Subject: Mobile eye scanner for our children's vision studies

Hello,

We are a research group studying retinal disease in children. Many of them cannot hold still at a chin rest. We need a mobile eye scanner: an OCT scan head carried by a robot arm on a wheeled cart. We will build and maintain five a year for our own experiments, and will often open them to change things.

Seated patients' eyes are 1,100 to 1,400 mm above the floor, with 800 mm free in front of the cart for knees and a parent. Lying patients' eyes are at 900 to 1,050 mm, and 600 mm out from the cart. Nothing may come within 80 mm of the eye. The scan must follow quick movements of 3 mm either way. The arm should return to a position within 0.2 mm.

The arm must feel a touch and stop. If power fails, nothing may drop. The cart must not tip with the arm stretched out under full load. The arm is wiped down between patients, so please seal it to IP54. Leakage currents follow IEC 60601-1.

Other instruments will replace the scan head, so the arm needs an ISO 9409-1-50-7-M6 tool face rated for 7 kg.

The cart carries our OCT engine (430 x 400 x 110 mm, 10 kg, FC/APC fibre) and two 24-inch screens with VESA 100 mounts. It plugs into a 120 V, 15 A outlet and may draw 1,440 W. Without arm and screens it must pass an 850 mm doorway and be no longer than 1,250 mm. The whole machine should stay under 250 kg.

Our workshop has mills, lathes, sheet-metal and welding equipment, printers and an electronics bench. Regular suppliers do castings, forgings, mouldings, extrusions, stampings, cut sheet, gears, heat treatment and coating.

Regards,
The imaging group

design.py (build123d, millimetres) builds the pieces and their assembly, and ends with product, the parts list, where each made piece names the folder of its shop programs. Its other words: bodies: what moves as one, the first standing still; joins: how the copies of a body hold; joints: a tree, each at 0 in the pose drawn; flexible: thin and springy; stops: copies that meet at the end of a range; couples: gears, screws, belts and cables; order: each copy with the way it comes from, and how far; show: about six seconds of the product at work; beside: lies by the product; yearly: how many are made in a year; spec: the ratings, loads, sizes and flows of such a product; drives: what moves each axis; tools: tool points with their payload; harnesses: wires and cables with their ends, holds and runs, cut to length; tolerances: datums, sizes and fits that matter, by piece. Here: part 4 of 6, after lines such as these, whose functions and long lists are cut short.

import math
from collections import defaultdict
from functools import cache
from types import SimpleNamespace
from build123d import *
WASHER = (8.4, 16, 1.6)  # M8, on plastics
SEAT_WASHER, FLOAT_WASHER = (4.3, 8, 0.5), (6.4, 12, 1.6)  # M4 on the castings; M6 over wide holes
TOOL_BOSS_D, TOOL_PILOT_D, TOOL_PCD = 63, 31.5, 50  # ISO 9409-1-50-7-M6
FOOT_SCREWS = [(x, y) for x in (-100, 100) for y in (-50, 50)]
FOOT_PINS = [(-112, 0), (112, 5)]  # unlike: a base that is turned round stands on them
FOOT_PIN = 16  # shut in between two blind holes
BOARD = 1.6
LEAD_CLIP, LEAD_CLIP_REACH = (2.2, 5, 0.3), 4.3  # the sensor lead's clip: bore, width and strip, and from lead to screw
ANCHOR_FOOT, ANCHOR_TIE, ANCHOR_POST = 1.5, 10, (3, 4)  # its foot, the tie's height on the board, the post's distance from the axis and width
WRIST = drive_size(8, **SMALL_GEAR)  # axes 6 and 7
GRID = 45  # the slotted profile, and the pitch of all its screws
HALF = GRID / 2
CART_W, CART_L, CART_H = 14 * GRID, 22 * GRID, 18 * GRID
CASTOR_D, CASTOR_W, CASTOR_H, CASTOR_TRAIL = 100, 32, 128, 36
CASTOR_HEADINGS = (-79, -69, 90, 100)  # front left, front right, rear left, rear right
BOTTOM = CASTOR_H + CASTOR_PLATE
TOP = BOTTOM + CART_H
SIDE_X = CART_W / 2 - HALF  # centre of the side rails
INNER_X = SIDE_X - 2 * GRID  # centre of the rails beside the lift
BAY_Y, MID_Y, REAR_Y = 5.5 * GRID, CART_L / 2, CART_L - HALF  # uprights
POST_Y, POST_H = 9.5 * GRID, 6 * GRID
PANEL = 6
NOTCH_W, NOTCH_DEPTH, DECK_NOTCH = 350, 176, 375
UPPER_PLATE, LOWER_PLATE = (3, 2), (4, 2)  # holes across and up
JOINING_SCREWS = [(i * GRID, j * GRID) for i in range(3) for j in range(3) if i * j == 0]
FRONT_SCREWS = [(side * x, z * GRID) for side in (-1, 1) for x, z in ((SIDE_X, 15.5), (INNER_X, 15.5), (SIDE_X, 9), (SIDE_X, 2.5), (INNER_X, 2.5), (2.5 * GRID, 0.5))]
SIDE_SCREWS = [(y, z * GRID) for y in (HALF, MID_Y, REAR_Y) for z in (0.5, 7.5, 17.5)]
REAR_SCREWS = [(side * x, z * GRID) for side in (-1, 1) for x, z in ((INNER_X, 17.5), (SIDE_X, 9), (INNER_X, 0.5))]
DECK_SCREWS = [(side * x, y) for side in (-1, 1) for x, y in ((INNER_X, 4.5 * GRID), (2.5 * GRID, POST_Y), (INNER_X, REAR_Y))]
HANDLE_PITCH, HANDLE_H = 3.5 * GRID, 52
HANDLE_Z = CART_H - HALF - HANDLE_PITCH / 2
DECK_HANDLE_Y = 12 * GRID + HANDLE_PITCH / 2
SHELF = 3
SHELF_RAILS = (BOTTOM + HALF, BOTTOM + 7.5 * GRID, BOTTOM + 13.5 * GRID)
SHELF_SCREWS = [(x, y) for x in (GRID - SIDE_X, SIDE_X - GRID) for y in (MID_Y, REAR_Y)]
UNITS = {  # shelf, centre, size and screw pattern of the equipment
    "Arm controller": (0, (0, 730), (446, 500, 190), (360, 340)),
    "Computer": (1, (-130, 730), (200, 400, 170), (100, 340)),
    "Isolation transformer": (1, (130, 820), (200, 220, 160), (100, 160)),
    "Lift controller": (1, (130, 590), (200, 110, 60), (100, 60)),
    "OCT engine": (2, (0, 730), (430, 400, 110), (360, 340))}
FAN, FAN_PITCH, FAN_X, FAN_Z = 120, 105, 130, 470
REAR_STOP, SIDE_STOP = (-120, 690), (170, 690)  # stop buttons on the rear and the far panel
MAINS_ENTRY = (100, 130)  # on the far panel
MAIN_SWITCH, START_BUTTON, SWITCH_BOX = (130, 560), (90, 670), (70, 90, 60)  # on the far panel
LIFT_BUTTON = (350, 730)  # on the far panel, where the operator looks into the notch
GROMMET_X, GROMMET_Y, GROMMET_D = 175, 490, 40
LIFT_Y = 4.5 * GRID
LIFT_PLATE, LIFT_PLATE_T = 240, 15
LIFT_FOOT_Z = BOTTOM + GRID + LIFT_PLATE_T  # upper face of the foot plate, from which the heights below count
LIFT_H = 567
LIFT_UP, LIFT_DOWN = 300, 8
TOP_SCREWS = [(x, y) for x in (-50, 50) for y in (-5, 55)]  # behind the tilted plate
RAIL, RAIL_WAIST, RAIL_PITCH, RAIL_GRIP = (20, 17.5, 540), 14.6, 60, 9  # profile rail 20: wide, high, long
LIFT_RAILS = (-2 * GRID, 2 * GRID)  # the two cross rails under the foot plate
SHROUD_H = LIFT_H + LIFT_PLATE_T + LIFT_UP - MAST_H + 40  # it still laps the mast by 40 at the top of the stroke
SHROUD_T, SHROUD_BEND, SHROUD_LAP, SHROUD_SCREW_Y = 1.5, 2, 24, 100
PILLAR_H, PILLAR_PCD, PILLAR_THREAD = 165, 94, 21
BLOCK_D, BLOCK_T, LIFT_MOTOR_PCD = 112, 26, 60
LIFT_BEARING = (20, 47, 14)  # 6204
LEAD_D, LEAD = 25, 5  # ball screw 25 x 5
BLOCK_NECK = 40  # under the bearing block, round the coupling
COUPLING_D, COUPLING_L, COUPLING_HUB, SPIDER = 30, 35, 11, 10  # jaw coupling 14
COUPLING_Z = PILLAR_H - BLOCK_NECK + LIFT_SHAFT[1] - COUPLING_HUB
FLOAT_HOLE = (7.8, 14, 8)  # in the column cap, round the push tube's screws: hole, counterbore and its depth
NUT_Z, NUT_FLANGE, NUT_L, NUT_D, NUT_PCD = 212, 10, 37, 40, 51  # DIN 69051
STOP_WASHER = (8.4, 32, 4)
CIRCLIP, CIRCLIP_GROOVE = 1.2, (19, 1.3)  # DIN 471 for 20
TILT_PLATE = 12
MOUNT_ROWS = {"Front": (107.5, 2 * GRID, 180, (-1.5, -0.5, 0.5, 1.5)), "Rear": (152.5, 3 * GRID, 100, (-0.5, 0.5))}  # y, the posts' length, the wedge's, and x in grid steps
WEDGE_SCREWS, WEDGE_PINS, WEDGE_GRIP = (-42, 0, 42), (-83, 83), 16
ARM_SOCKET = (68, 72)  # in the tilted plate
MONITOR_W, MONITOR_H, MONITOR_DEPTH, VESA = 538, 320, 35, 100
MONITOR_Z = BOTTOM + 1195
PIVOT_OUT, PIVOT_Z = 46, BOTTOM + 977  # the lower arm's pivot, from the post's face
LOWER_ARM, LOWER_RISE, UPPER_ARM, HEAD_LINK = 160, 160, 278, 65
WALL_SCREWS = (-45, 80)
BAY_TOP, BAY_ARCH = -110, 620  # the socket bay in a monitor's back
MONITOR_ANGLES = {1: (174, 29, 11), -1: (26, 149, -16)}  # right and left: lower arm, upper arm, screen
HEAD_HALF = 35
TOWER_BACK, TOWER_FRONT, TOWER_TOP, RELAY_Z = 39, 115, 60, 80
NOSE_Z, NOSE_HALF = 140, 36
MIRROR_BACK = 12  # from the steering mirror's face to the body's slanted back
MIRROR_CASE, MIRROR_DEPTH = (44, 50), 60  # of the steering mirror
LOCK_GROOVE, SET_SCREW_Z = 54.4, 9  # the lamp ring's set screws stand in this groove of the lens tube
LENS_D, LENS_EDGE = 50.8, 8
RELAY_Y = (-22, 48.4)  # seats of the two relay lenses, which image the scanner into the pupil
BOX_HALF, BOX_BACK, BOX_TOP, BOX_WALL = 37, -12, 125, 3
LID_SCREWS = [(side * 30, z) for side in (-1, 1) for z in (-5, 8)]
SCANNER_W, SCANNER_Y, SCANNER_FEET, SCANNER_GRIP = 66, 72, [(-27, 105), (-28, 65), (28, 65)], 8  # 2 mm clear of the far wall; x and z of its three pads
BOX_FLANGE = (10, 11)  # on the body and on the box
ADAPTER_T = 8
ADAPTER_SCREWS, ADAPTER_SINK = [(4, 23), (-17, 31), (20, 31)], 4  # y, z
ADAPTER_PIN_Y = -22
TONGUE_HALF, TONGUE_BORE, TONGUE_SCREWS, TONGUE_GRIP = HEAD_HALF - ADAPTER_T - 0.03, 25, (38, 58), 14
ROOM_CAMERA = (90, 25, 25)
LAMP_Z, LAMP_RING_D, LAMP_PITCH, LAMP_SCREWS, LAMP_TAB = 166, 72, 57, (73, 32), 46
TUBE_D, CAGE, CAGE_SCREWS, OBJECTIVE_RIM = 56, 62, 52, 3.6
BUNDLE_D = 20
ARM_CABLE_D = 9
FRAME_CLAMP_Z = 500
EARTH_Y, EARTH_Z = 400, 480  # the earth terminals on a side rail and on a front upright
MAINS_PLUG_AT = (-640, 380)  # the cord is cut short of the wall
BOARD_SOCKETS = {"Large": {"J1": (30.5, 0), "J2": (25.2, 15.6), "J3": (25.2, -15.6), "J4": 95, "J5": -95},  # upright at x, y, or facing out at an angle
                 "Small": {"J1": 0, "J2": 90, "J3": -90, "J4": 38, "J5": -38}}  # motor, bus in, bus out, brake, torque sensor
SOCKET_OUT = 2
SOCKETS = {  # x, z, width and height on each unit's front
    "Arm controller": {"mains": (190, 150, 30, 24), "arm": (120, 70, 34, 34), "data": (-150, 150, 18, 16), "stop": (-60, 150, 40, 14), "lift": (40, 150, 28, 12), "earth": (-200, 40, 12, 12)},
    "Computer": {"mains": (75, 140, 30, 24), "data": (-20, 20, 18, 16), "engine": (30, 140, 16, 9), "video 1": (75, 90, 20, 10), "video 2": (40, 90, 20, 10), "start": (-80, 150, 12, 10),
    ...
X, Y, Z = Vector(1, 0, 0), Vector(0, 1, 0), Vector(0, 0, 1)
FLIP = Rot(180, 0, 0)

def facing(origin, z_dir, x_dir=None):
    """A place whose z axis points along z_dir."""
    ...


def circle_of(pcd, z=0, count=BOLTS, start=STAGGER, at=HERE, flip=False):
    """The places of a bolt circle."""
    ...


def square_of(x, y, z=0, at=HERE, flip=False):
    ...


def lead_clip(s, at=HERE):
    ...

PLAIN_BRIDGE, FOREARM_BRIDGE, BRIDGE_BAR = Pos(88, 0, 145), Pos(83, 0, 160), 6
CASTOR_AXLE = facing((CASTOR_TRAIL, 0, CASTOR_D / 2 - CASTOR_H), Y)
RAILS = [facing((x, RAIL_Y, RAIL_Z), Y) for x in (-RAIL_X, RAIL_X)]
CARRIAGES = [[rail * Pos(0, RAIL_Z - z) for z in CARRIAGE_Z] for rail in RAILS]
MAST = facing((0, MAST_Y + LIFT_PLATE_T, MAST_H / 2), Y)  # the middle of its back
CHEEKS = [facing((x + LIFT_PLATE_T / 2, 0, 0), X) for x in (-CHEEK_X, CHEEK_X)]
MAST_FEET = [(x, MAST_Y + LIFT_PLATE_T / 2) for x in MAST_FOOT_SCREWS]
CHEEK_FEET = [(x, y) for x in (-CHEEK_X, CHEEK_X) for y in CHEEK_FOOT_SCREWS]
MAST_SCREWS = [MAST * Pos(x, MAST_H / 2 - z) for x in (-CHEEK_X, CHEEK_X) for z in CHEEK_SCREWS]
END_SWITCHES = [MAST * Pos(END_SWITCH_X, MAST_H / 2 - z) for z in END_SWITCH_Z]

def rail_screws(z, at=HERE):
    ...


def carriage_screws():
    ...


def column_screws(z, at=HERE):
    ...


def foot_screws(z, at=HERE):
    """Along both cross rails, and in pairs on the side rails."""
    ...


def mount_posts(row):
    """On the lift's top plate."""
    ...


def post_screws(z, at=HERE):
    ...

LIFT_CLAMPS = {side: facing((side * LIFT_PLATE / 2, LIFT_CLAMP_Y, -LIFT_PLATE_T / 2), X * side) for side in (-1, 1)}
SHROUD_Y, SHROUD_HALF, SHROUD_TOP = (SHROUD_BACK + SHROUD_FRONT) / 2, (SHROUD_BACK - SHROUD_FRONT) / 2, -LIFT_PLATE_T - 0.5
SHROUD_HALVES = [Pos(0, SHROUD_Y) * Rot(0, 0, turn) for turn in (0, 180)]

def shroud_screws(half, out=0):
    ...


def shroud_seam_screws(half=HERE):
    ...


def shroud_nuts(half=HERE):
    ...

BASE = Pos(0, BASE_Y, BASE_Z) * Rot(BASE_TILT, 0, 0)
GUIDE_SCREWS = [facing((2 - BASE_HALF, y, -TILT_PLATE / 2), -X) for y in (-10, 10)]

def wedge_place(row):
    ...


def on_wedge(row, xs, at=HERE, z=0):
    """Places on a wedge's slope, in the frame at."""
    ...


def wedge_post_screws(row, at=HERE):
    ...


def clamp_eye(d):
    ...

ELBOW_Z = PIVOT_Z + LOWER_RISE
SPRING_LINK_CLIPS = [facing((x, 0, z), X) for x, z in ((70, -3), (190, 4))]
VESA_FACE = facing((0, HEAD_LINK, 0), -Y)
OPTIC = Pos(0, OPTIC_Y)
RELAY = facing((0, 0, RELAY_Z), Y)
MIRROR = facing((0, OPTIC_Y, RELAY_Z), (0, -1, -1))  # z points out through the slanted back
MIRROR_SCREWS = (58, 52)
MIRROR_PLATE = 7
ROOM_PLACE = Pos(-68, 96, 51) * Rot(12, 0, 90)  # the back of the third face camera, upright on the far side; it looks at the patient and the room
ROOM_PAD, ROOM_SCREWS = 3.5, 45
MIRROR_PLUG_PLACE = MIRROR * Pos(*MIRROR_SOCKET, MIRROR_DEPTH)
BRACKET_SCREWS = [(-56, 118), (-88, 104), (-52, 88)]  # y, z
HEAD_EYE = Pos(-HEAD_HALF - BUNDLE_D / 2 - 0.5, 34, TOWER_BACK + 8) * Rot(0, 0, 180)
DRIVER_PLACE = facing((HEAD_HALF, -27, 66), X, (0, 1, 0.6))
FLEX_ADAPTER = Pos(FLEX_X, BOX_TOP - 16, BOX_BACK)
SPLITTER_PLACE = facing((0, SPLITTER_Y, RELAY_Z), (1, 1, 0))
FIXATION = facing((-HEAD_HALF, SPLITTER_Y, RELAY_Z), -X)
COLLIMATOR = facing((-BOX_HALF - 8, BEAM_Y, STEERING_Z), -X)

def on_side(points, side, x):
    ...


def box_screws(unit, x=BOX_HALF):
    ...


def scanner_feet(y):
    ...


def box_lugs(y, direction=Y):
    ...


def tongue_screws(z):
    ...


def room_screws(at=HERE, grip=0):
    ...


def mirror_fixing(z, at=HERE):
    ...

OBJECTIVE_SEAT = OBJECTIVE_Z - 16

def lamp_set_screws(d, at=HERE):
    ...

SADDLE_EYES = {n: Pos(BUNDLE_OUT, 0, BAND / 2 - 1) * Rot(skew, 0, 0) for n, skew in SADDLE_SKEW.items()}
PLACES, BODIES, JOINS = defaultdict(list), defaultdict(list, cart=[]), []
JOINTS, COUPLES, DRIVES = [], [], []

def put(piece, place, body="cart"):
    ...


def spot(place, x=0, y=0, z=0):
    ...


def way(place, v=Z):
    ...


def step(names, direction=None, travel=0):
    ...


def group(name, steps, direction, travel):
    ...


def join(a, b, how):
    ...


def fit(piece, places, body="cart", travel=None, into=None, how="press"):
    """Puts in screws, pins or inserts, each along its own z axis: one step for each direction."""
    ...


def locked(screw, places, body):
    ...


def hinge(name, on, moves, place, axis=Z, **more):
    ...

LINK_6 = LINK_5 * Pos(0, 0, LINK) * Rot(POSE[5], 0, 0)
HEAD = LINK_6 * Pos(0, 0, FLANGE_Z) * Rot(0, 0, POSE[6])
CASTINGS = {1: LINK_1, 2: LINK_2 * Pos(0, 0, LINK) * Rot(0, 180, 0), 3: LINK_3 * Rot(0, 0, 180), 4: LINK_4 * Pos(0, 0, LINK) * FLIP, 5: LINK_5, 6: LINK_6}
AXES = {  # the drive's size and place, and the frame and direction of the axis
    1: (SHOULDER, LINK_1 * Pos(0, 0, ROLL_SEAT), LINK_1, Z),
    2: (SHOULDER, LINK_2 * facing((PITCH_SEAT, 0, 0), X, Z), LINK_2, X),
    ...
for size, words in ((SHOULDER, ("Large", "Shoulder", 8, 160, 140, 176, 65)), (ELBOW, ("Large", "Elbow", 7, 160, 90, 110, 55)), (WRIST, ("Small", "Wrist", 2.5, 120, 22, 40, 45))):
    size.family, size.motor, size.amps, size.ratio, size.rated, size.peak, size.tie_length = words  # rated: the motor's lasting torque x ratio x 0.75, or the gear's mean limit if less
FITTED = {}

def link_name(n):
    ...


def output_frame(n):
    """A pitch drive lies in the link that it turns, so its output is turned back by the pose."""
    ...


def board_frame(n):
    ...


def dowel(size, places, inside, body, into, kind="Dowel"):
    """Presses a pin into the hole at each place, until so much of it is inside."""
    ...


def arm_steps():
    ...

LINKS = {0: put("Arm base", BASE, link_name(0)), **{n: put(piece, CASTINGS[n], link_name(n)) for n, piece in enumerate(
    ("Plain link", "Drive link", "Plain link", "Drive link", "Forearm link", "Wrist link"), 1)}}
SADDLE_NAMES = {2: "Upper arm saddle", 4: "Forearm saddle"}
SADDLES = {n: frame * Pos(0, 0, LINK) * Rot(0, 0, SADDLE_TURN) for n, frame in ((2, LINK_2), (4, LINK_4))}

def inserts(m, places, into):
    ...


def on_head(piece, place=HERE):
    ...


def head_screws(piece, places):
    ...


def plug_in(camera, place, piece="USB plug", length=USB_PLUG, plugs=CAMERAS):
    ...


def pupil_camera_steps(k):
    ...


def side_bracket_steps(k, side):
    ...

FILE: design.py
def head_steps():
    body, box, lower, ring = on_head("Head body"), on_head("Scanner box"), on_head("Lower camera bracket"), on_head("Lamp ring", OPTIC * Pos(0, 0, LAMP_Z))
    tube, room_camera = on_head("Lens tube", OPTIC), on_head("Room camera", ROOM_PLACE)
    mirror_unit, adapter = on_head("Steering mirror", MIRROR), on_head("Head adapter")
    up, forward = way(HEAD, Y), way(HEAD)
    optics = [
        step(box), *inserts(3, [facing((x, BOX_TOP, z), Y) for x, z in LID_SCREWS], box),
        {"put": [on_head("Galvanometer scanner")], "path": [[-30 * v for v in forward], [70 * v for v in up]]}, step(on_head("Fold mirror"), up, 60),
        step(join(on_head("Focus lens"), "Galvanometer scanner-1", "glue"), up, 60),
        *head_screws("Button screw M3x8", box_screws("scanner") + box_screws("mirror")), *head_screws("Cap screw M3x14, thread lock", scanner_feet(SCANNER_Y - SCANNER_GRIP)),
        step(join(on_head("Fibre collimator", COLLIMATOR), box, "glue"), way(HEAD, -X), 25), step(on_head("Scanner box lid"), up, 30),
        step(join(on_head("Flex adapter", FLEX_ADAPTER), box, "glue"), way(HEAD, -Z), 10),
        *head_screws("Button screw M3x8", [facing((x, BOX_TOP + BOX_WALL, z), Y) for x, z in LID_SCREWS])]
    mirror_plug = [join(on_head("Mirror plug shell", MIRROR_PLUG_PLACE), mirror_unit, "press"), on_head("Mirror plug hood", MIRROR_PLUG_PLACE)]  # plugged in, and held by its jack screws
    mirror_plate = [step(lower), *pupil_camera_steps(2), step(mirror_unit, way(HEAD * MIRROR), MIRROR_DEPTH),
                    *head_screws("Countersunk screw M3x12, thread lock", mirror_fixing(MIRROR_BACK + 0.5, MIRROR)), step(mirror_plug, way(HEAD * MIRROR), 10)]
    spacer = on_head("Relay spacer", RELAY * Pos(0, 0, RELAY_Y[0] + LENS_EDGE))
    splitter = [step(spacer), step(join(on_head("Dichroic mirror", SPLITTER_PLACE), spacer, "glue"), forward, 50)]  # the glass lies in silicone
    lamps = [
        step(ring), *inserts(3, square_of(*LAMP_SCREWS, LAMP_Z, OPTIC, True), ring), *fit("Light pipe", square_of(LAMP_PITCH, LAMP_PITCH, LAMP_Z + 2.5, HEAD * OPTIC), "link 7", 20, ring, "glue"),
        step(on_head("Lamp board", OPTIC * Pos(0, 0, LAMP_Z - BOARD)), way(HEAD, -Z), 10), *head_screws("Button screw M3x5", square_of(*LAMP_SCREWS, LAMP_Z - BOARD, OPTIC, True)),
        *inserts(3, lamp_set_screws(LAMP_RING_D - 1, OPTIC * Pos(0, 0, LAMP_Z)), ring), step(join(on_head("Objective ring", OPTIC), ring, "glue"), forward, 10)]
    bench = [
        step(body), *inserts(3, square_of(CAGE_SCREWS, CAGE_SCREWS, NOSE_Z, OPTIC) + square_of(*MIRROR_SCREWS, MIRROR_BACK, MIRROR) + square_of(28, 14, 0, DRIVER_PLACE) + [Pos(0, 36, TOWER_FRONT + 8)], body),
        *[s for side in (-1, 1) for s in inserts(3, on_side(BRACKET_SCREWS, side, HEAD_HALF), body)], *inserts(4, tongue_screws(TOWER_BACK), body),
        step(on_head("Relay lens", RELAY * Pos(0, 0, RELAY_Y[0])), up, 90), *group("beam splitter", splitter, up, 90),
        step([join(on_head("Fixation light", FIXATION), body, "glue"), on_head("Fixation lens", FIXATION)], way(HEAD, -X), 15),
        step(on_head("Relay lens", RELAY * Pos(0, 0, RELAY_Y[1])), up, 20), step(on_head("Lens wave washer", RELAY * Pos(0, 0, RELAY_Y[1] + LENS_EDGE)), up, 10),
        *group("scanner box", optics, up, 20),
        *[{"put": [on_head("Cap screw M4x25, thread lock", at)], "path": [way(HEAD, Y * -27), way(HEAD, X * 2 * at.position.X)]} for at in box_lugs(TOWER_TOP - BOX_FLANGE[0], -Y)],
        *fit("Nut M4", [HEAD * at for at in box_lugs(TOWER_TOP + BOX_FLANGE[1])], "link 7", 6),
        *group("mirror plate", mirror_plate, way(HEAD * MIRROR), 25), *head_screws("Cap screw M3x12", square_of(*MIRROR_SCREWS, MIRROR_BACK + MIRROR_PLATE, MIRROR)),
        step(tube, forward, 10), *head_screws("Cap screw M3x16", square_of(CAGE_SCREWS, CAGE_SCREWS, NOSE_Z + 12, OPTIC)),
        step(on_head("Objective lens", OPTIC * Pos(0, 0, OBJECTIVE_SEAT)), forward, 20), step(on_head("Lens retaining ring", OPTIC * Pos(0, 0, OBJECTIVE_SEAT + LENS_EDGE)), forward, 10),
        *group("lamps", lamps, forward, 30), *head_screws("Set screw M3x8, thread lock", lamp_set_screws(LOCK_GROOVE + 16, OPTIC * Pos(0, 0, LAMP_Z))),
        step(on_head("Lamp driver", DRIVER_PLACE), way(HEAD, X), 10), *head_screws("Button screw M3x8", square_of(28, 14, 3, DRIVER_PLACE)),
        *side_bracket_steps(0, 1), *side_bracket_steps(1, -1), step(room_camera, way(HEAD * ROOM_PLACE), 30),
        *head_screws("Cap screw M3x8", room_screws(ROOM_PLACE, ROOM_PAD)), plug_in(room_camera, ROOM_PLACE * facing((-ROOM_CAMERA[0] / 2, 0, 12.5), -X, Z)),
        step(on_head("Head tongue"), way(HEAD, -Z), 10), *head_screws("Cap screw M4x20, thread lock", tongue_screws(TOWER_BACK - TONGUE_GRIP))]
    return [
        *fit("Dowel pin 6x12", HEAD * Pos(0, TOOL_PCD / 2, -5.5), "link 7", 8, "Tool flange-1"),
        *group("head adapter", [step(adapter), *dowel((6, FOOT_PIN), HEAD * Pos(0, ADAPTER_PIN_Y, ADAPTER_T), FOOT_PIN / 2, "link 7", adapter, "Diamond")], forward, 15),
        *locked("Cap screw M6x14", circle_of(TOOL_PCD, ADAPTER_T, 4, 45, HEAD), "link 7"), *group("scan head", bench, forward, 40),
        *head_screws("Cap screw M4x12, thread lock", [at for side in (-1, 1) for at in on_side(ADAPTER_SCREWS, side, HEAD_HALF - ADAPTER_SINK)])]


# ---------------------------------------------------------------- Frame
MEMBERS = []
SIDES = (-1, 1)


def member(piece, start, along, length, comes_from=Z):
    """Places one profile. Its slot nuts are slid in before it goes in."""
    at = facing(start, along)
    steps = [step(put(piece, at))]
    MEMBERS.append((at, length, steps))
    return group(f"{steps[0]['put'][0]} with its nuts", steps, comes_from, 60)


def slot_screws(places, grip=PANEL, piece="Bonding screw M8x16", travel=None, washers=False):
    """Screws into the frame at places on a profile's face, each with its slot nut."""
    for place in places:
        for at, length, steps in MEMBERS:
            x, y, z = (at.inverse() * place * Pos(0, 0, -HALF)).position
            if abs(x) + abs(y) < 0.1 and 0 < z < length and abs(Vector(way(at)).dot(Vector(way(place)))) < 0.5:
                if len(steps) == 1:
                    steps.append(step([], way(at), length))
                steps[1]["put"].append(put("Slot nut", facing(place.position, way(place), way(at))))
    heads = [place * Pos(0, 0, grip) for place in places]
    return on_washers(piece, heads) if washers else fit(piece, heads, travel=travel)


def on_washers(piece, places, body="cart"):
    return fit("Washer M8", places, body, 10) + fit(piece, [place * Pos(0, 0, WASHER[2]) for place in places], body)


def gussets(*corners):
    """Gussets at corners (x, y, z, one leg, other leg) of the right side, and their mirror images."""
    steps = []
    for x, y, z, *legs in corners:
        for side in SIDES:
            a, b = (Vector(side * leg.X, leg.Y, leg.Z) for leg in legs)
            at = facing((side * x, y, z), b, a)
            steps += [step(put("Gusset", at), (a + b).normalized(), 15), *slot_screws([at * Pos(HALF, 0, 0), at * facing((0, 0, HALF), X)], travel=60)]
    return steps


def cross_rail(y, z, comes_from=Z):
    return member("Cross rail", (HALF - SIDE_X, y, z), X, CART_W - 2 * GRID, comes_from)


def lower_frame_steps():
    low, foot, inside, steps = BOTTOM + HALF, BOTTOM + GRID, SIDE_X - HALF, []
    under_lift = [LIFT_Y + y for y in LIFT_RAILS]
    for side in SIDES:
        steps += member("Side rail", (side * SIDE_X, 0, low), Y, CART_L)
        if side < 0:
            steps += [s for y in (HALF, *under_lift, MID_Y, REAR_Y) for s in cross_rail(y, low)]
    steps += cross_rail(HALF, low + GRID)
    steps += gussets(*[(inside, y + HALF, low, -X, Y) for y in (*under_lift, MID_Y)], (inside, REAR_Y - HALF, low, -X, -Y))
    for side in SIDES:
        steps += [s for y in (HALF, BAY_Y, MID_Y, REAR_Y) for s in member("Upright", (side * SIDE_X, y, foot), Z, CART_H - 2 * GRID)]
        steps += member("Front upright", (side * INNER_X, HALF, foot + GRID), Z, CART_H - 3 * GRID)
    return steps + upright_gussets(foot, Z) + corner_plates("Lower corner plate", LOWER_PLATE, GRID)


def upright_gussets(z, along):
    return gussets((SIDE_X, GRID, z, Y, along), (SIDE_X, BAY_Y - HALF, z, -Y, along), (SIDE_X, MID_Y + HALF, z, Y, along), (SIDE_X, REAR_Y - HALF, z, -Y, along))


FRONT = facing((0, 0, BOTTOM), -Y)
REAR = facing((0, CART_L, BOTTOM), Y, -X)
DECK = Pos(0, 0, TOP)
HANDLES = [*[face * Pos(side * SIDE_X, HANDLE_Z) * Rot(0, 0, 90) for face in (FRONT, REAR) for side in SIDES], FRONT * Pos(0, HALF)]
DECK_HANDLES = [DECK * Pos(side * SIDE_X, DECK_HANDLE_Y) * Rot(0, 0, 90) for side in SIDES]
BUMPERS = [FRONT * Pos(side * (SIDE_X - HALF), HALF) for side in SIDES]


def corner_plates(piece, holes, z):
    """The bumpers' and handles' screws come later, and the upper plates' lower middle hole stays empty."""
    later = {(0, 0), (1, 0)} if holes is LOWER_PLATE else {(0, 1), (1, 0)}
    steps = []
    for side in SIDES:
        screws = [FRONT * Pos(side * (SIDE_X - i * GRID), z - HALF + j * GRID) for i in range(holes[0]) for j in range(holes[1]) if (i, j) not in later]
        steps += [step(put(piece, FRONT * Pos(side * (CART_W - holes[0] * GRID) / 2, z)), -Y, 10), *slot_screws(screws)]
    return steps


def upper_frame_steps():
    high, inside, steps = TOP - HALF, SIDE_X - HALF, []
    for side in SIDES:
        steps += member("Side rail", (side * SIDE_X, 0, high), Y, CART_L) + member("Inner rail", (side * INNER_X, 0, high), Y, POST_Y - HALF)
        steps += member("Spacer rail", (side * (SIDE_X - GRID), 0, high), Y, GRID)
    steps += cross_rail(POST_Y, high) + cross_rail(REAR_Y, high) + upright_gussets(TOP - GRID, -Z)
    steps += gussets((inside, POST_Y + HALF, high, -X, Y), (inside, REAR_Y - HALF, high, -X, -Y), (INNER_X - HALF, POST_Y - HALF, high, -X, -Y))
    for side in SIDES:
        at = facing((side * (INNER_X - HALF), HALF, high), X * -side, Y if side > 0 else -Z)
        steps += [step(put("Joining plate", at), way(at), 10), *slot_screws([at * Pos(p) for p in JOINING_SCREWS]), *member("Monitor post", (side * SIDE_X, POST_Y, TOP), Z, POST_H)]
    steps += gussets((SIDE_X, POST_Y + HALF, TOP, Y, Z), (SIDE_X, POST_Y - HALF, TOP, -Y, Z), (inside, POST_Y, TOP, -X, Z))
    return steps + corner_plates("Upper corner plate", UPPER_PLATE, CART_H - GRID)


def castor_steps():
    steps = []
    corners = [(side, end, y) for end, y in ((1, GRID), (-1, CART_L - GRID)) for side in SIDES]
    for k, ((side, end, y), heading) in enumerate(zip(corners, CASTOR_HEADINGS), 1):
        x = side * (SIDE_X - HALF)
        at = Pos(x, y, CASTOR_H) * Rot(0, 0, heading)
        screws = [Pos(x + i * side * HALF, y + j * end * HALF, BOTTOM) * FLIP for i, j in ((1, 1), (1, -1), (-1, -1))]
        steps += [step(put("Castor plate", Pos(x, y, CASTOR_H) * FLIP), -Z, 10), *slot_screws(screws),
                  step([put("Castor head", at), put("Castor fork", at, f"castor fork {k}"), put("Castor wheel", at, f"castor wheel {k}")], -Z, 20)]
        hinge(f"castor swivel {k}", "cart", f"castor fork {k}", at)
        hinge(f"castor wheel {k}", f"castor fork {k}", f"castor wheel {k}", at * CASTOR_AXLE)
    return steps


def unit_place(name):
    level, centre, _, _ = UNITS[name]
    return Pos(*centre, SHELF_RAILS[level] + HALF + SHELF)


def shelf_steps(level):
    z, steps = SHELF_RAILS[level], []
    if level:
        steps += cross_rail(MID_Y, z) + cross_rail(REAR_Y, z) + gussets(*[(SIDE_X - HALF, y, z - HALF, -X, -Z) for y in (MID_Y, REAR_Y)])
    loaded = [step(put("Shelf", Pos(0, 0, z + HALF)))]
    for name in (name for name, unit in UNITS.items() if unit[0] == level):
        loaded += [step(put(name, unit_place(name)), Z, 20), *fit("Button screw M5x10", square_of(*UNITS[name][3], -SHELF, unit_place(name), True))]
    return steps + group(f"shelf {level + 1}", loaded, Z, 30) + slot_screws([Pos(x, y, z + HALF) for x, y in SHELF_SCREWS], SHELF, "Button screw M8x16")


# ---------------------------------------------------------------- Lift
LIFT = Pos(0, LIFT_Y, LIFT_FOOT_Z)
LIFT_TOP = LIFT * Pos(0, 0, LIFT_H + LIFT_PLATE_T)
LIFT_MOTOR_AT = LIFT * Pos(0, 0, PILLAR_H - BLOCK_NECK)

def lift_steps():
    moving, turning = link_name(0), "lift screw"
    deck, nut_at, screw_end = LIFT * Pos(0, 0, PILLAR_H), LIFT * Pos(0, 0, NUT_Z), LIFT * Pos(0, 0, NUT_Z + NUT_L + LIFT_UP)
    bearing_at, cap_at = deck * Pos(0, 0, BLOCK_T - LIFT_BEARING[2]), LIFT * Pos(0, 0, LIFT_H)
    housing, motor, shaft = put("Lift bearing block", deck), put("Lift motor", LIFT_MOTOR_AT), put("Lift motor shaft", LIFT_MOTOR_AT * Rot(0, 0, 90), turning)
    screw, nut = put("Ball screw", LIFT, turning), put("Ball nut", nut_at, moving)
    bearing = [join(put("Lift bearing outer ring", bearing_at), housing, "press"), join(put("Lift bearing inner ring", bearing_at, turning), screw, "press")]
    coupling = LIFT * Pos(0, 0, COUPLING_Z)  # each hub is H7 on k6, with a key
    hubs = [join(put("Coupling hub", coupling * at, turning), on, "press") for at, on in ((Rot(0, 0, 90), shaft), (Pos(0, 0, COUPLING_L) * FLIP, screw))]
    JOINTS.append({"name": "lift", "type": "slide", "on": "cart", "moves": moving, "at": spot(LIFT_TOP), "axis": [0, 0, 1], "range": [-LIFT_DOWN, LIFT_UP]})
    hinge(turning, "cart", turning, deck)
    COUPLES.append({"follows": turning, "drive": "lift", "ratio": -360 / LEAD, "between": [screw, nut], "unit": True})
    DRIVES.append({"joint": "lift", "by": [motor, shaft], "rated": 1500, "peak": 2500, "speed": 25, "brake": True})  # the controller's current limit sets the peak
    drive = [step([motor, shaft]), step(hubs[0], Z, 15), step(put("Coupling spider", coupling, turning), Z, 15)]
    gearing = [step(housing), *group("lift motor with its coupling", drive, -Z, 45), *fit("Cap screw M5x70", circle_of(LIFT_MOTOR_PCD, BLOCK_T - 6, 4, 0, deck))]
    spindle = [
        step([screw, nut]), step(put("Stop washer", screw_end, turning), Z, 10), *locked("Button screw M8x16", screw_end * Pos(0, 0, STOP_WASHER[2]), turning),
        step(put("Push tube", nut_at * Pos(0, 0, NUT_FLANGE), moving), Z, 350), *locked("Cap screw M6x20", circle_of(NUT_PCD, 0, 4, 45, nut_at, True), moving),
        step(put("Lift bearing cover", deck * Pos(0, 0, BLOCK_T)), -Z, 45), step(bearing, -Z, 35),
        step(join(put("Shaft circlip", bearing_at * Pos(0, 0, -CIRCLIP), turning), screw, "snap"), -Z, 20), step(hubs[1], -Z, 15)]
    guide = [step(put("Lift column", LIFT, moving))]
    for rail, carriages in zip(RAILS, CARRIAGES):
        guide += [step(put("Guide rail", LIFT * rail, moving), Y, 20), *fit("Cap screw M5x20", rail_screws(RAIL_GRIP, LIFT * rail), moving),
                  *[step(put("Guide carriage", LIFT * at), Z, LIFT_UP) for at in carriages]]
    mast = [step(put("Mast plate", LIFT * MAST)), step([put("Mast cheek", LIFT * at) for at in CHEEKS], -Y, 20), *fit("Cap screw M8x30", [LIFT * at for at in MAST_SCREWS])]
    guide += [*group("mast", mast, Y, 200), *locked("Cap screw M5x20", [LIFT * at for at in carriage_screws()], "cart"), *fit("End switch", [LIFT * at for at in END_SWITCHES], travel=50)]
    bench = [
        step(put("Lift foot plate", LIFT)), *fit("Lift pillar", circle_of(PILLAR_PCD, 0, 4, 45, LIFT), travel=10), *fit("Cap screw M8x25", circle_of(PILLAR_PCD, -PANEL, 4, 45, LIFT, True)),
        *group("lift gearing", gearing, Z, 210), *group("lift spindle", spindle, Z, 50), *fit("Cap screw M8x45", circle_of(PILLAR_PCD, BLOCK_T + PANEL, 4, 45, deck)),
        *group("lift guide", guide, Z, 580), *fit("Cap screw M8x25", [LIFT * Pos(x, y, -PANEL) * FLIP for x, y in MAST_FEET + CHEEK_FEET]),
        step(put("Column cap", cap_at, moving), Z, 20), *locked("Cap screw M6x20", column_screws(-7, cap_at), moving),
        *fit("Washer M6", circle_of(NUT_PCD, -FLOAT_HOLE[2], 4, 45, cap_at), moving, 10), *locked("Cap screw M6x20", circle_of(NUT_PCD, FLOAT_WASHER[2] - FLOAT_HOLE[2], 4, 45, cap_at), moving)]
    return group("lift", bench, Z, CART_H) + slot_screws(foot_screws(-LIFT_PLATE_T, LIFT), LIFT_PLATE_T, "Bonding screw M8x25")


def shroud_steps():
    moving, halves, steps = link_name(0), [LIFT_TOP * half for half in SHROUD_HALVES], []
    for k, half in enumerate(halves, 1):
        sheet = put("Lift shroud half", half, moving)
        steps += [*group(f"shroud half {k}", [step(sheet), *fit("Clinch nut M4", shroud_nuts(half), moving, 5, sheet)], way(half, -Y), 2 * SHROUD_HALF),
                  *fit("Button screw M5x10", shroud_screws(half, SHROUD_T), moving)]
    return steps + fit("Button screw M4x6", [at for half in halves for at in shroud_seam_screws(half)], moving)


def arm_mount_steps():
    """The arm is screwed to its mount on the bench, where a straight driver reaches its foot; then both go on the lift."""
    moving, wedges = link_name(0), {row: put(f"{row} mount wedge", wedge_place(row), link_name(0)) for row in MOUNT_ROWS}
    plate = put("Tilted plate", BASE, moving)
    mount = [step(plate), *[s for pin, at in zip(("Dowel pin 6x16", "Diamond pin 6x16"), FOOT_PINS) for s in fit(pin, BASE * Pos(*at, -FOOT_PIN / 2), moving, 12, plate)],
             *fit("Arm socket", BASE * Pos(*ARM_SOCKET, -TILT_PLATE) * FLIP, moving, 15)]
    for row, wedge in wedges.items():
        pins = [s for at in on_wedge(row, WEDGE_PINS) if row == "Front" for s in dowel((6, FOOT_PIN), at, FOOT_PIN / 2, moving, wedge)]
        posts = [step(wedge), *pins, *[step(put(f"{row} mount post", LIFT_TOP * at, moving), -Z, 10) for at in mount_posts(row)], *fit("Cap screw M8x30", wedge_post_screws(row, wedge_place(row)), moving)]
        mount += [*group(f"{row.lower()} posts", posts, way(BASE, -Z), 20), *fit("Cap screw M8x25", on_wedge(row, WEDGE_SCREWS, z=TILT_PLATE), moving)]
    mount += [*group("arm", arm_steps(), way(BASE), 40), *fit("Cap screw M10x30", [BASE * Pos(x, y, -TILT_PLATE) * FLIP for x, y in FOOT_SCREWS], moving),
              step(put("Lift top plate", LIFT_TOP, moving), -Z, 20), *fit("Cap screw M8x20", post_screws(-PANEL, LIFT_TOP), moving), *shroud_steps(),
              step(put("Bundle guide", BASE, moving), -X, 20), *fit("Cap screw M5x25", [BASE * p * Pos(0, 0, 15) for p in GUIDE_SCREWS], moving)]
    return group("arm on its mount", mount, Z, SHROUD_H + NOTCH_DEPTH + 10) + fit("Cap screw M8x30", [LIFT_TOP * Pos(x, y) for x, y in TOP_SCREWS], moving)


# ---------------------------------------------------------------- Skin of the cart, and monitors
def on_cart_side(side, y, z, out=0):
    return facing((side * (CART_W / 2 + out), y, BOTTOM + z), X * side, Y)


STOP_BUTTONS = [REAR * Pos(*REAR_STOP, PANEL), on_cart_side(-1, *SIDE_STOP, PANEL)]
FANS = [REAR * Pos(side * FAN_X, FAN_Z) for side in SIDES]
GLAND, SWITCH, START, HOLD_TO_RUN = (on_cart_side(-1, *at, PANEL) for at in (MAINS_ENTRY, MAIN_SWITCH, START_BUTTON, LIFT_BUTTON))


def two_screw_fittings(piece, places, pitch):
    steps = []
    for at in places:
        steps += [step(put(piece, at * Pos(0, 0, PANEL)), way(at), 10), *slot_screws([at * Pos(side * pitch / 2, 0) for side in SIDES], PANEL + 9, "Cap screw M8x25", washers=piece == "Bumper")]
    return steps


def panel_steps():
    def screwed(places):
        return slot_screws(places, piece="Panel screw M8x16")

    def control(at, outside="Emergency stop button", inside="Emergency stop contacts"):
        return [step(put(outside, at), way(at), 25), step(put(inside, at), way(at, -Z), 20)]

    rear = [step(put("Rear panel", REAR)), *control(STOP_BUTTONS[0])]
    for at in FANS:
        rear += [step(put("Fan", at), -Y, 10), *fit("Button screw M4x16", square_of(FAN_PITCH, FAN_PITCH, PANEL, at))]
    far = [step(put("Far side panel", facing((-CART_W / 2 - PANEL, 0, BOTTOM), X, Y))), *control(STOP_BUTTONS[1]),
           *control(SWITCH, "Main switch knob", "Main switch"), *control(START, "Start button", "Start button contacts"), *control(HOLD_TO_RUN, "Lift button", "Lift button contacts"),
           step(put("Cord gland", GLAND), -X, 20), step(put("Gland nut", GLAND * Pos(0, 0, -PANEL) * FLIP), X, 12)]
    steps = [
        step(put("Front panel", FRONT), -Y, 20), *screwed([FRONT * Pos(p) for p in FRONT_SCREWS]), *group("rear panel", rear, Y, 60), *screwed([REAR * Pos(p) for p in REAR_SCREWS]),
        *group("far side panel", far, -X, 60), step(put("Near side panel", on_cart_side(1, 0, 0)), X, 20), *screwed([on_cart_side(side, *p) for side in SIDES for p in SIDE_SCREWS])]
    steps += two_screw_fittings("Handle", HANDLES, HANDLE_PITCH) + two_screw_fittings("Bumper", BUMPERS, GRID)
    return steps + [step(join(put(piece, DECK * Pos(x, y, PANEL)), "Deck-1", "rests"), Z, 10) for piece, x, y in (("Keyboard", 125, 885), ("Mouse", -255, 890))]


CLAMPS, BUNDLE_EYES = {}, [("Head body-1", HEAD * HEAD_EYE, "link 7"), *[(f"{SADDLE_NAMES[n]}-1", SADDLES[n] * SADDLE_EYES[n], link_name(n)) for n in SADDLES]]
EARTH_TERMINALS = [Pos(-SIDE_X, EARTH_Y, BOTTOM + GRID), facing((-SIDE_X, GRID, EARTH_Z), Y, Z)]


def cable_fitting_steps():
    """The arm cable on the right and the outer bundle on the left each hang in a loop between the frame and the lift."""
    steps = [*fit("Earth terminal", EARTH_TERMINALS, travel=10), *slot_screws(EARTH_TERMINALS)]
    for side, piece, d in ((1, "Arm cable clamp", ARM_CABLE_D), (-1, "Bundle clamp", BUNDLE_D)):
        fixed, moving = facing((side * SIDE_X, BAY_Y - HALF, FRAME_CLAMP_Z), -Y, X * -side), LIFT_TOP * LIFT_CLAMPS[side] * Pos(0, 0, SHROUD_T)
        clamps = put(piece, fixed), put(piece, moving, link_name(0))
        CLAMPS[side] = {name: {"by": clamp, "at": spot(at * clamp_eye(d)), "along": [0, 0, up]} for name, clamp, at, up in zip(("frame", "lift"), clamps, (fixed, moving), (-1, 1))}
        if d == BUNDLE_D:
            BUNDLE_EYES.extend(zip(clamps, (fixed * clamp_eye(d), moving * clamp_eye(d)), ("cart", link_name(0))))
        steps += [step(clamps[0], -Y, 10), *slot_screws([fixed], piece="Cap screw M8x16", washers=True), step(clamps[1], X * side, 10), *on_washers("Cap screw M8x16", [moving * Pos(0, 0, PANEL)], link_name(0))]
    return steps


def bundle_tie_step():
    return {"put": [join(put("Bundle tie", at, body), holder, "tie") for holder, at, body in BUNDLE_EYES], "in_place": "tied"}


def deck_steps():
    deck = put("Deck", DECK)
    return [step(deck, Z, POST_H + 10), *slot_screws([DECK * Pos(p) for p in DECK_SCREWS], piece="Panel screw M8x16"), *two_screw_fittings("Handle", DECK_HANDLES, HANDLE_PITCH),
            *fit("Deck grommet", [DECK * Pos(side * GROMMET_X, GROMMET_Y, PANEL) for side in SIDES], travel=12, into=deck, how="snap")]


MONITORS = {}


def monitor_steps():
    # Each arm swivels, rises and tilts on its own friction pivots; it is drawn as set, without joints
    steps = []
    for side in SIDES:
        lower, upper, screen = MONITOR_ANGLES[side]
        wall = Pos(side * (SIDE_X - HALF), POST_Y, PIVOT_Z) * Rot(0, 0, 90 + 90 * side)
        pivot = Pos(spot(wall, PIVOT_OUT)) * Rot(0, 0, lower)
        elbow = pivot * Pos(LOWER_ARM, 0, LOWER_RISE) * Rot(0, 0, upper - lower)
        swivel = elbow * Pos(UPPER_ARM, 0, MONITOR_Z - ELBOW_Z) * Rot(0, 0, screen - upper)
        arm = [put("Monitor arm wall plate", wall), put("Monitor arm lower link", pivot), put("Monitor arm spring link", elbow), put("Monitor arm tilt head", swivel)]
        JOINS.extend([a, b, "press"] for a, b in zip(arm, arm[1:]))  # friction pivots with set screws
        monitor = [put("Monitor", swivel * VESA_FACE), put("Monitor screen", swivel * VESA_FACE)]
        MONITORS[side] = SimpleNamespace(monitor=monitor[0], at=swivel * VESA_FACE, lower=arm[1], pivot=pivot, upper=arm[2], elbow=elbow)
        steps += [step(arm, X * -side, 5), *slot_screws([wall * facing((0, 0, z), X) for z in WALL_SCREWS], piece="Button screw M8x16"),
                  step(monitor, way(swivel, Y), 20), *fit("Cap screw M4x10", square_of(VESA, VESA, 3, swivel * VESA_FACE))]
    return steps


ORDER = [
    *lower_frame_steps(), *castor_steps(), *lift_steps(), *shelf_steps(0), *shelf_steps(1), *shelf_steps(2), *upper_frame_steps(), *deck_steps(), *arm_mount_steps(), *cable_fitting_steps(),
    *head_steps(), bundle_tie_step(), *monitor_steps(), *panel_steps(), step(put("Mains plug", Pos(MAINS_PLUG_AT)), Z, 10)]


# ================================================================ Harnesses inside the arm and the cart
FREE_LENGTHS = {  # between the ends and holds of each harness, run by run
    "Arm cable": [600, 860, 180], "Arm controller cord": [560], "Arm network": [270], "Brake 1": [31], "Brake 2": [31], "Brake 3": [31], "Brake 4": [31],
    "Brake 5": [31], "Brake 6": [31], "Brake 7": [31], "Bus 1": [110, 270], "Bus 2": [48, 290, 195, 48], "Bus 3": [130], "Bus 4": [50, 280, 186, 50], "Bus 5": [130],
    "Bus 6": [50, 300, 135, 80], "Bus 7": [60], "Computer cord": [360], "Earth wire": [125], "End switch high": [75, 80, 390], "End switch low": [450], "Engine data": [250],
    "Fans": [505, 130, 130], "Focus flex": [105], "Frame earth": [165], "Lamp lead": [170], "Left monitor": [525, 450, 420, 185, 121, 195, 160], "Lift button lead": [445, 210, 140], "Lift control": [295],
    "Lift controller cord": [340], "Lift motor": [83, 635], "Mains cord": [600, 300, 165], "Motor 1": [75], "Motor 2": [75], "Motor 3": [75], "Motor 4": [75],
    "Motor 5": [75], "Motor 6": [45], "Motor 7": [42], "OCT engine cord": [425], "Right monitor": [540, 430, 425, 200, 121, 160, 195], "Start lead": [295, 295],
    "Stop buttons": [210, 545, 145, 145, 215, 795], "Switched mains": [165, 470, 745], "Torque sensor 1": [8, 139, 65], "Torque sensor 2": [8, 145, 65],
    "Torque sensor 3": [8, 133, 65], "Torque sensor 4": [8, 137, 65], "Torque sensor 5": [8, 137, 65], "Torque sensor 6": [8, 110, 60], "Torque sensor 7": [8, 125, 23],
    "Outer bundle": [1020, 630, 660, 115, 215, 835, 105, 105, 100, 100, 100, 100, 125, 340, 315, 160, 210, 270, 230, 175, 190, 62, 75, 115, 150, 185, 205, 210, 130, 145,
                     170, 135, 170, 95]}
HARNESSES = []
COLOURS = ("brown", "white", "blue", "black", "grey", "pink", "red", "violet", "orange", "yellow")


def end(copy, by, place, **more):
    return {"on": copy, "by": by, "at": spot(place), "out": way(place), "row": way(place, X), **more}


def hold(place, along=Z, **more):
    return {"at": spot(place), "along": way(place, Vector(along).normalized()), **more}


def taped(copy, at, along):
    # a tie on a self-adhesive mount
    return hold(Pos(at), along, by="tape", on=copy)


def port(unit, name, by, **more):
    x, z, _, _ = SOCKETS[unit][name]
    return end(f"{unit}-1", by, unit_place(unit) * facing((x, -UNITS[unit][2][1] / 2 - SOCKET_OUT, z), -Y), **more)


def via(frame, *points):
    return [spot(frame, *p) for p in points]


def cable(kind, d, nets="", amps=0.05, a="a", b="b", first=1):
    """A cable with one core for each net, pin to pin; without nets it is ready-made."""
    cores = [[net, str(first + k), str(k + 1), "green-yellow" if net == "PE" else COLOURS[k], amps[k] if isinstance(amps, tuple) else amps] for k, net in enumerate(nets.split())]
    return {"kind": kind, "d": d, "from": a, "to": b, **({"cores": cores} if cores else {"amps": amps})}


def mains_cord(amps, d=7, **ends):
    return cable("3x1.5 mains cord" if d > 7 else "3x0.75 mains cord", d, "L N PE", (amps, amps, 0), **ends)


def wires(*rows):
    return [[net, f"a.{k}", f"b.{k}", size, amps] for k, (net, size, amps) in enumerate(rows, 1)]


def harness(name, after, ends, runs, holds=(), cover=None, **contents):
    """Runs name ends, holds and points in turn; the free length is set in after each end and hold. The cover is on the first run, or each on the run of its number."""
    lengths, holds, laid = iter(FREE_LENGTHS.get(name, ())), dict(holds), []
    for run in runs:
        stations = []
        for station in run[:-1]:
            if isinstance(station, dict):
                holds[f"mount {len(holds) + 1}"] = station
                station = list(holds)[-1]
            stations += [station, next(lengths, 0)] if isinstance(station, str) else [list(station)]
        laid.append({"via": stations + run[-1:]})
    for k, kind in (cover if isinstance(cover, dict) else {0: cover} if cover else {}).items():
        laid[k]["cover"] = kind
    HARNESSES.append({"name": name, "after": after, "ends": ends, "holds": holds, "runs": laid, **contents})


def lead(name, after, a, b, points, *cables, **more):
    harness(name, after, {"a": a, "b": b}, [["a", *points, "b"]], **({"cables": list(cables)} if cables else {}), **more)


# ---------------------------------------------------------------- In the arm
def on_board(n, ref, **more):
    large_plug = {"amps": 8.5} if AXES[n][0] is not WRIST and ref < "J4" else {}  # Micro-Fit contacts for AWG18
    bus_plug = {"keyed": "both bus sockets are alike and joined"} if ref in ("J2", "J3") else {}
    return {"board": FITTED[n].board, "ref": ref, "fitted_in_place": True, **large_plug, **bus_plug, **more}


def anchored(n, beside, along):
    """A tie round the wire anchor's post."""
    return hold(board_frame(n) * Pos(*beside, ANCHOR_TIE), along, tie=FITTED[n].anchor)


def drive_leads(n):
    (s, at), d, board, out = AXES[n][:2], FITTED[n], board_frame(n), output_frame(n)
    small, rim, sockets = s is WRIST, s.board_d / 2, BOARD_SOCKETS[s.family]
    size, brake_amps = ("AWG22", 0.105) if small else ("AWG18", 0.175)
    over_rim = [(rim - 2, 0, -15), (rim + 9, 0, -7), (rim + 11, 0, 1)] if small else [(rim + 1, 0, -17), (rim + 4, 0, 0), (rim + 6, 0, 20), (rim, 0, 27)]
    lead(f"Motor {n}", d.board, end(d.stator, "lead", at * facing((s.gear_d / 2 - 3.2, 0, -s.stack_end - 3), -Z, Y), pitch=1.8), on_board(n, "J1"), via(board, *over_rim),
         wires=wires(*[(f"PHASE_{p}", f"{size} PTFE {colour}", s.amps) for p, colour in zip("UVW", ("red", "yellow", "blue"))]))
    lead(f"Brake {n}", d.board, end(d.brake, "lead", at * Rot(0, 0, -sockets["J4"]) * facing((s.brake[0] / 2, 0, 4 - s.brake_end), X), pitch=1), on_board(n, "J4"),
         via(board * Rot(0, 0, sockets["J4"]), (rim + 3, 0, -10), (rim + 10, 0, -3)), wires=wires(("BRAKE_FUSED", "AWG26 PTFE red", brake_amps), ("BRAKE", "AWG26 PTFE black", brake_amps)))
    bore, high, (near, wide), outward = s.tube[0] / 2 - 2, 8.5 if small else 15, ANCHOR_POST, board * Rot(0, 0, sockets["J5"])
    if n < len(AXES):
        mouth = [*via(board, (-bore / 2, -bore / 2 - 1, 0)), anchored(n, (-near - 1, -wide / 2 - 1), Z), *via(outward, (bore + 9, 0, ANCHOR_TIE + 7))]
    else:
        mouth = [*via(outward, (bore, 0, 0), (bore + 7, 0, high - 2)), hold(outward * Pos(rim - 3.5, 0, BOARD + 5.3), X, by="glue", on=d.board)]
    on_hub = hold(lead_clip(s, out) * Pos(0, 0, LEAD_CLIP[0] / 2 + LEAD_CLIP[2]), -X, by=d.clip)
    round_the_bus = (Vector(way(out, X)) + Vector(way(board, -X - Y)).normalized()).normalized() * (bore - 0.5)
    points = [on_hub, *via(out, (s.hub_pcd / 2, 0, 0), (bore + 3, 0, 1), (bore, 0, -6)), spot(Pos(round_the_bus) * at, z=-s.board_at / 2)] + mouth + via(outward, (rim + 2, 0, high + 1), (rim + 8, 0, 7))
    lead(f"Torque sensor {n}", d.wired, end(d.foil, "lead", out * facing((s.hub_d / 2 + 4, 0, -1.6), -X), pitch=0.75), on_board(n, "J5"), points,
         wires=wires(*[(net, f"AWG30 flex PTFE {colour}", 0.01) for net, colour in (("+3V3", "red"), ("GAUGE_P", "green"), ("GAUGE_N", "white"), ("GND", "black"))]),
         cover="grey braid")  # of metallised aramid: it screens the lead and keeps the bus from chafing it


BUS_PINS = {"Large": {"+48V": (1, 3), "GND": (2, 4), "BRAKE_48V": (5,), "CANH": (6,), "CANL": (7,)}, "Small": {"+48V": (1,), "GND": (2,), "BRAKE_48V": (3,), "CANH": (4,), "CANL": (5,)}}
WRIST_PIN = 8  # of a large board: 48 V behind the wrist's fuse


def bus_wires(n):
    """Two pairs share the 10 A as far as axis 5; one pair goes on to the wrist."""
    here, there = BUS_PINS[AXES[max(1, n - 1)][0].family], BUS_PINS[AXES[n][0].family]
    gauge, amps = 18 if n < 6 else 20, 2.5 if n == 7 else 5
    sizes = {"+48V": (gauge, "red", amps), "GND": (gauge, "black", amps), "BRAKE_48V": (24, "orange", 1.1 if n < 6 else 0.2), "CANH": (26, "yellow", 0.05), "CANL": (26, "green", 0.05)}
    here = here if here is there else {**here, "+48V": (WRIST_PIN,)}
    return [["+48V_WRIST>" * (a == WRIST_PIN) + net, f"a.{a}", f"b.{b}", f"AWG{size} flex PTFE {colour}", load] for net, (size, colour, load) in sizes.items() for a, b in zip(here[net], there[net])]


def bus_leads():
    """48 V, the brake line and CAN go from board to board through the cable tubes. They are held on both sides of each joint, and twist between."""
    # Through a tube the fine-stranded wires lie loose, so that each takes its own twist: 1600 degrees a metre at most, of the 2000 that AWG18 bears.
    def into_tube(n, side):
        return [*via(board_frame(n), (21, 12 * side, 27), (8, 4 * side, 25)), anchored(n, (0, 0), Z * side), *via(AXES[n][1], (0, 0, -4))]

    def across_drive_link(n):
        return via(board_frame(n), (38, -13, 26)) + via(CASTINGS[n], (76, 0, 118), (54, 0, 98)) + via(board_frame(n + 1), (32, 12, 31))

    def on_bridge(n, bridge, across):
        return hold(CASTINGS[n] * bridge * Pos(0, (BRIDGE_BAR + across) / 2), tie=LINKS[n])

    def across_plain_link(n):
        return [*into_tube(n, -1), *via(CASTINGS[n], (10, 0, 45), (52, 0, 80), (78, 4, 112)), on_bridge(n, PLAIN_BRIDGE, 4.6), *via(CASTINGS[n], (82, 3, 172), (64, 0, 184)), *into_tube(n + 1, 1)[::-1]]

    forearm = [*via(CASTINGS[5], (9, 0, 38), (40, 0, 58), (66, 0, 85), (80, 3, 120)), on_bridge(5, FOREARM_BRIDGE, 3.2), *via(CASTINGS[5], (78, 1, 181)), *via(AXES[6][1], (0, 0, -4))]
    ways = [  # the first is a loop long enough to be plugged before the base is set down
        ("Arm socket-1", [*via(BASE, (70, 58, 28)), hold(BASE * Pos(68, -5, 2.4), -Y, by="tape", on="Tilted plate-1"), *via(BASE, (35, -65, 10), (-35, -50, 14), (-25, 5, 16))]), (FITTED[2].wired, across_plain_link(1)),
        ("@link 3 with its drive", across_drive_link(2)), (FITTED[4].wired, across_plain_link(3)), ("@link 5 with its drive", across_drive_link(4)),
        (FITTED[6].wired, [*into_tube(5, -1), *forearm, anchored(6, (-1, 0), Z), *via(board_frame(6), (3, 13, 24), (10, 34, 19), (7, 47, 9))]),
        ("@drive 7", via(LINK_6, (-13, 47, 2), (-4, 49, 22)))]
    for n, (after, points) in enumerate(ways, 1):
        start, finish = on_board(n - 1, "J3") if n > 1 else end("Arm socket-1", "solder", BASE * Pos(ARM_SOCKET), pitch=2.4), on_board(n, "J2")
        if n > 1:  # the roll drive's end is plugged while its board lies open
            for late in [start] if n % 2 else [finish, [point for point in points if isinstance(point, dict)][-1]]:
                late["after"] = after
            after = FITTED[n - 1 + n % 2].wired
        lead(f"Bus {n}", after, start, finish, points, cover="twisted" if n % 2 else None, wires=bus_wires(n))


# ---------------------------------------------------------------- In the cart
ARM_BOX, LIFT_BOX, MAINS_BOX, OCT = "Arm controller", "Lift controller", "Isolation transformer", "OCT engine"
WIRED = "Bundle clamp-2"  # the cart is wired while its sides are still open


def mains_leads():
    line_in, line_out = (end("Main switch-1", "ferrule", SWITCH * facing((x, SWITCH_BOX[1] / 2, -PANEL - SWITCH_BOX[2] / 2), Y), pitch=7.5) for x in (-17, 17))
    harness("Mains cord", "@far side panel", {"a": end("Mains plug-1", "mould", facing((*MAINS_PLUG_AT, 13), X)), "b": line_in},
            [["a", (-540, 360, 8), (-430, 230, 20), (-385, 130, 120), (-385, 105, 235), "gland", (-262, 100, 300), (-268, 105, 380), taped("Far side panel-1", (4.4 - CART_W / 2, 110, 500), Z), (-290, 112, 580), "b"]],
            {"gland": hold(GLAND * Pos(0, 0, 10), by="Cord gland-1")}, cables=[mains_cord(12, 8.4)])
    lead("Switched mains", "@far side panel", line_out, port(MAINS_BOX, "in", "ferrule", pitch=7.5),
         [(-290, 148, 580), taped("Far side panel-1", (4.4 - CART_W / 2, 150, 500), -Z), (-280, 150, 300), (-245, 225, 215), taped("Lift foot plate-1", (-170, 328, LIFT_FOOT_Z + 4.4), (1, 1, 0)),
          (-60, 390, 260), (-10, 400, 450), (10, 480, 570), (45, 610, 591)], mains_cord(12, 8.4))
    for unit, outlet, amps, points in (
            ("Computer", 1, 3.8, [(45, 560, 645), (35, 460, 646), (-15, 425, 646)]), (OCT, 3, 1, [(116, 520, 648), (118, 430, 700), (120, 425, 785)]),
            (ARM_BOX, 5, 4, [(180, 520, 630), (188, 400, 560), (190, 380, 390)]), (LIFT_BOX, 6, 1.5, [(215, 520, 640), (220, 440, 595)])):
        lead(f"{unit} cord", WIRED, port(MAINS_BOX, f"out {outlet}", "C13"), port(unit, "mains", "C13"), points, mains_cord(amps))
    bond, main = (end(f"Earth terminal-{k}", "ferrule", at * facing((26, 0, 10), X)) for k, at in enumerate(EARTH_TERMINALS, 1))
    incoming = end("Main switch-1", "ferrule", SWITCH * facing((-17, SWITCH_BOX[1] / 2, 8 - PANEL - SWITCH_BOX[2]), Y))  # the cord's earth block: no plug or switch lies between it and the frame
    lead("Frame earth", "@far side panel", incoming, main, [(-275, 88, 580)], wires=wires(("PE", "2.5 mm2 green-yellow", 0)))
    lead("Earth wire", WIRED, port(ARM_BOX, "earth", "ferrule"), bond, [(-208, 425, 215)], wires=wires(("PE", "2.5 mm2 green-yellow", 0)))

def monitor_leads(side):
    m, k, x = MONITORS[side], (side + 3) // 2, side * GROMMET_X
    slope = (LOWER_RISE - 54) / LOWER_ARM
    ends = {"outlet": port(MAINS_BOX, f"out {2 * k}", "C13"), "computer": port("Computer", f"video {3 - k}", "HDMI", keyed="labels"),
            **{name: end(m.monitor, by, m.at * facing((at, BAY_TOP, -10), -Y), exit=way(m.at)) for name, by, at in (("mains", "C13", -20), ("video", "HDMI", 20))}}
    holds = {"fork": hold(Pos(x * 0.3, 440, 880), (side, 0.3, 0.3)), "lower": hold(m.pivot * Pos(LOWER_ARM / 2, 0, slope * LOWER_ARM / 2 - 0.5), (1, 0, slope), tie=m.lower),
             **{name: hold(m.elbow * clip, by=m.upper) for name, clip in zip(("elbow", "upper"), SPRING_LINK_CLIPS)}}
    runs = [["outlet", (50 + 32 * (2 * k - 1), 520, 655), (30 + 30 * side, 400, 730), (10 * side, 400, 850), "fork"], ["computer", (-70 + 18 * side, 420, 620), (-30, 385, 760), (-10 * side, 405, 860), "fork"],
            ["fork", (x * 0.8, 480, 905), (x, GROMMET_Y, TOP), (x * 1.15, 470, 1060), "lower", *via(m.pivot, (LOWER_ARM - 15, -18 * side, LOWER_RISE - 70), (LOWER_ARM - 5, -36 * side, LOWER_RISE - 28)), "elbow", "upper"],
            *[["upper", *via(m.at, (at - 12 * side, -95, 60)), name] for name, at in (("mains", -20), ("video", 20))]]
    harness(("Left", "Right")[k - 1] + " monitor", m.monitor, ends, runs, holds, cables=[mains_cord(0.3, a="outlet", b="mains"), cable("black HDMI cable", 5, a="computer", b="video")])
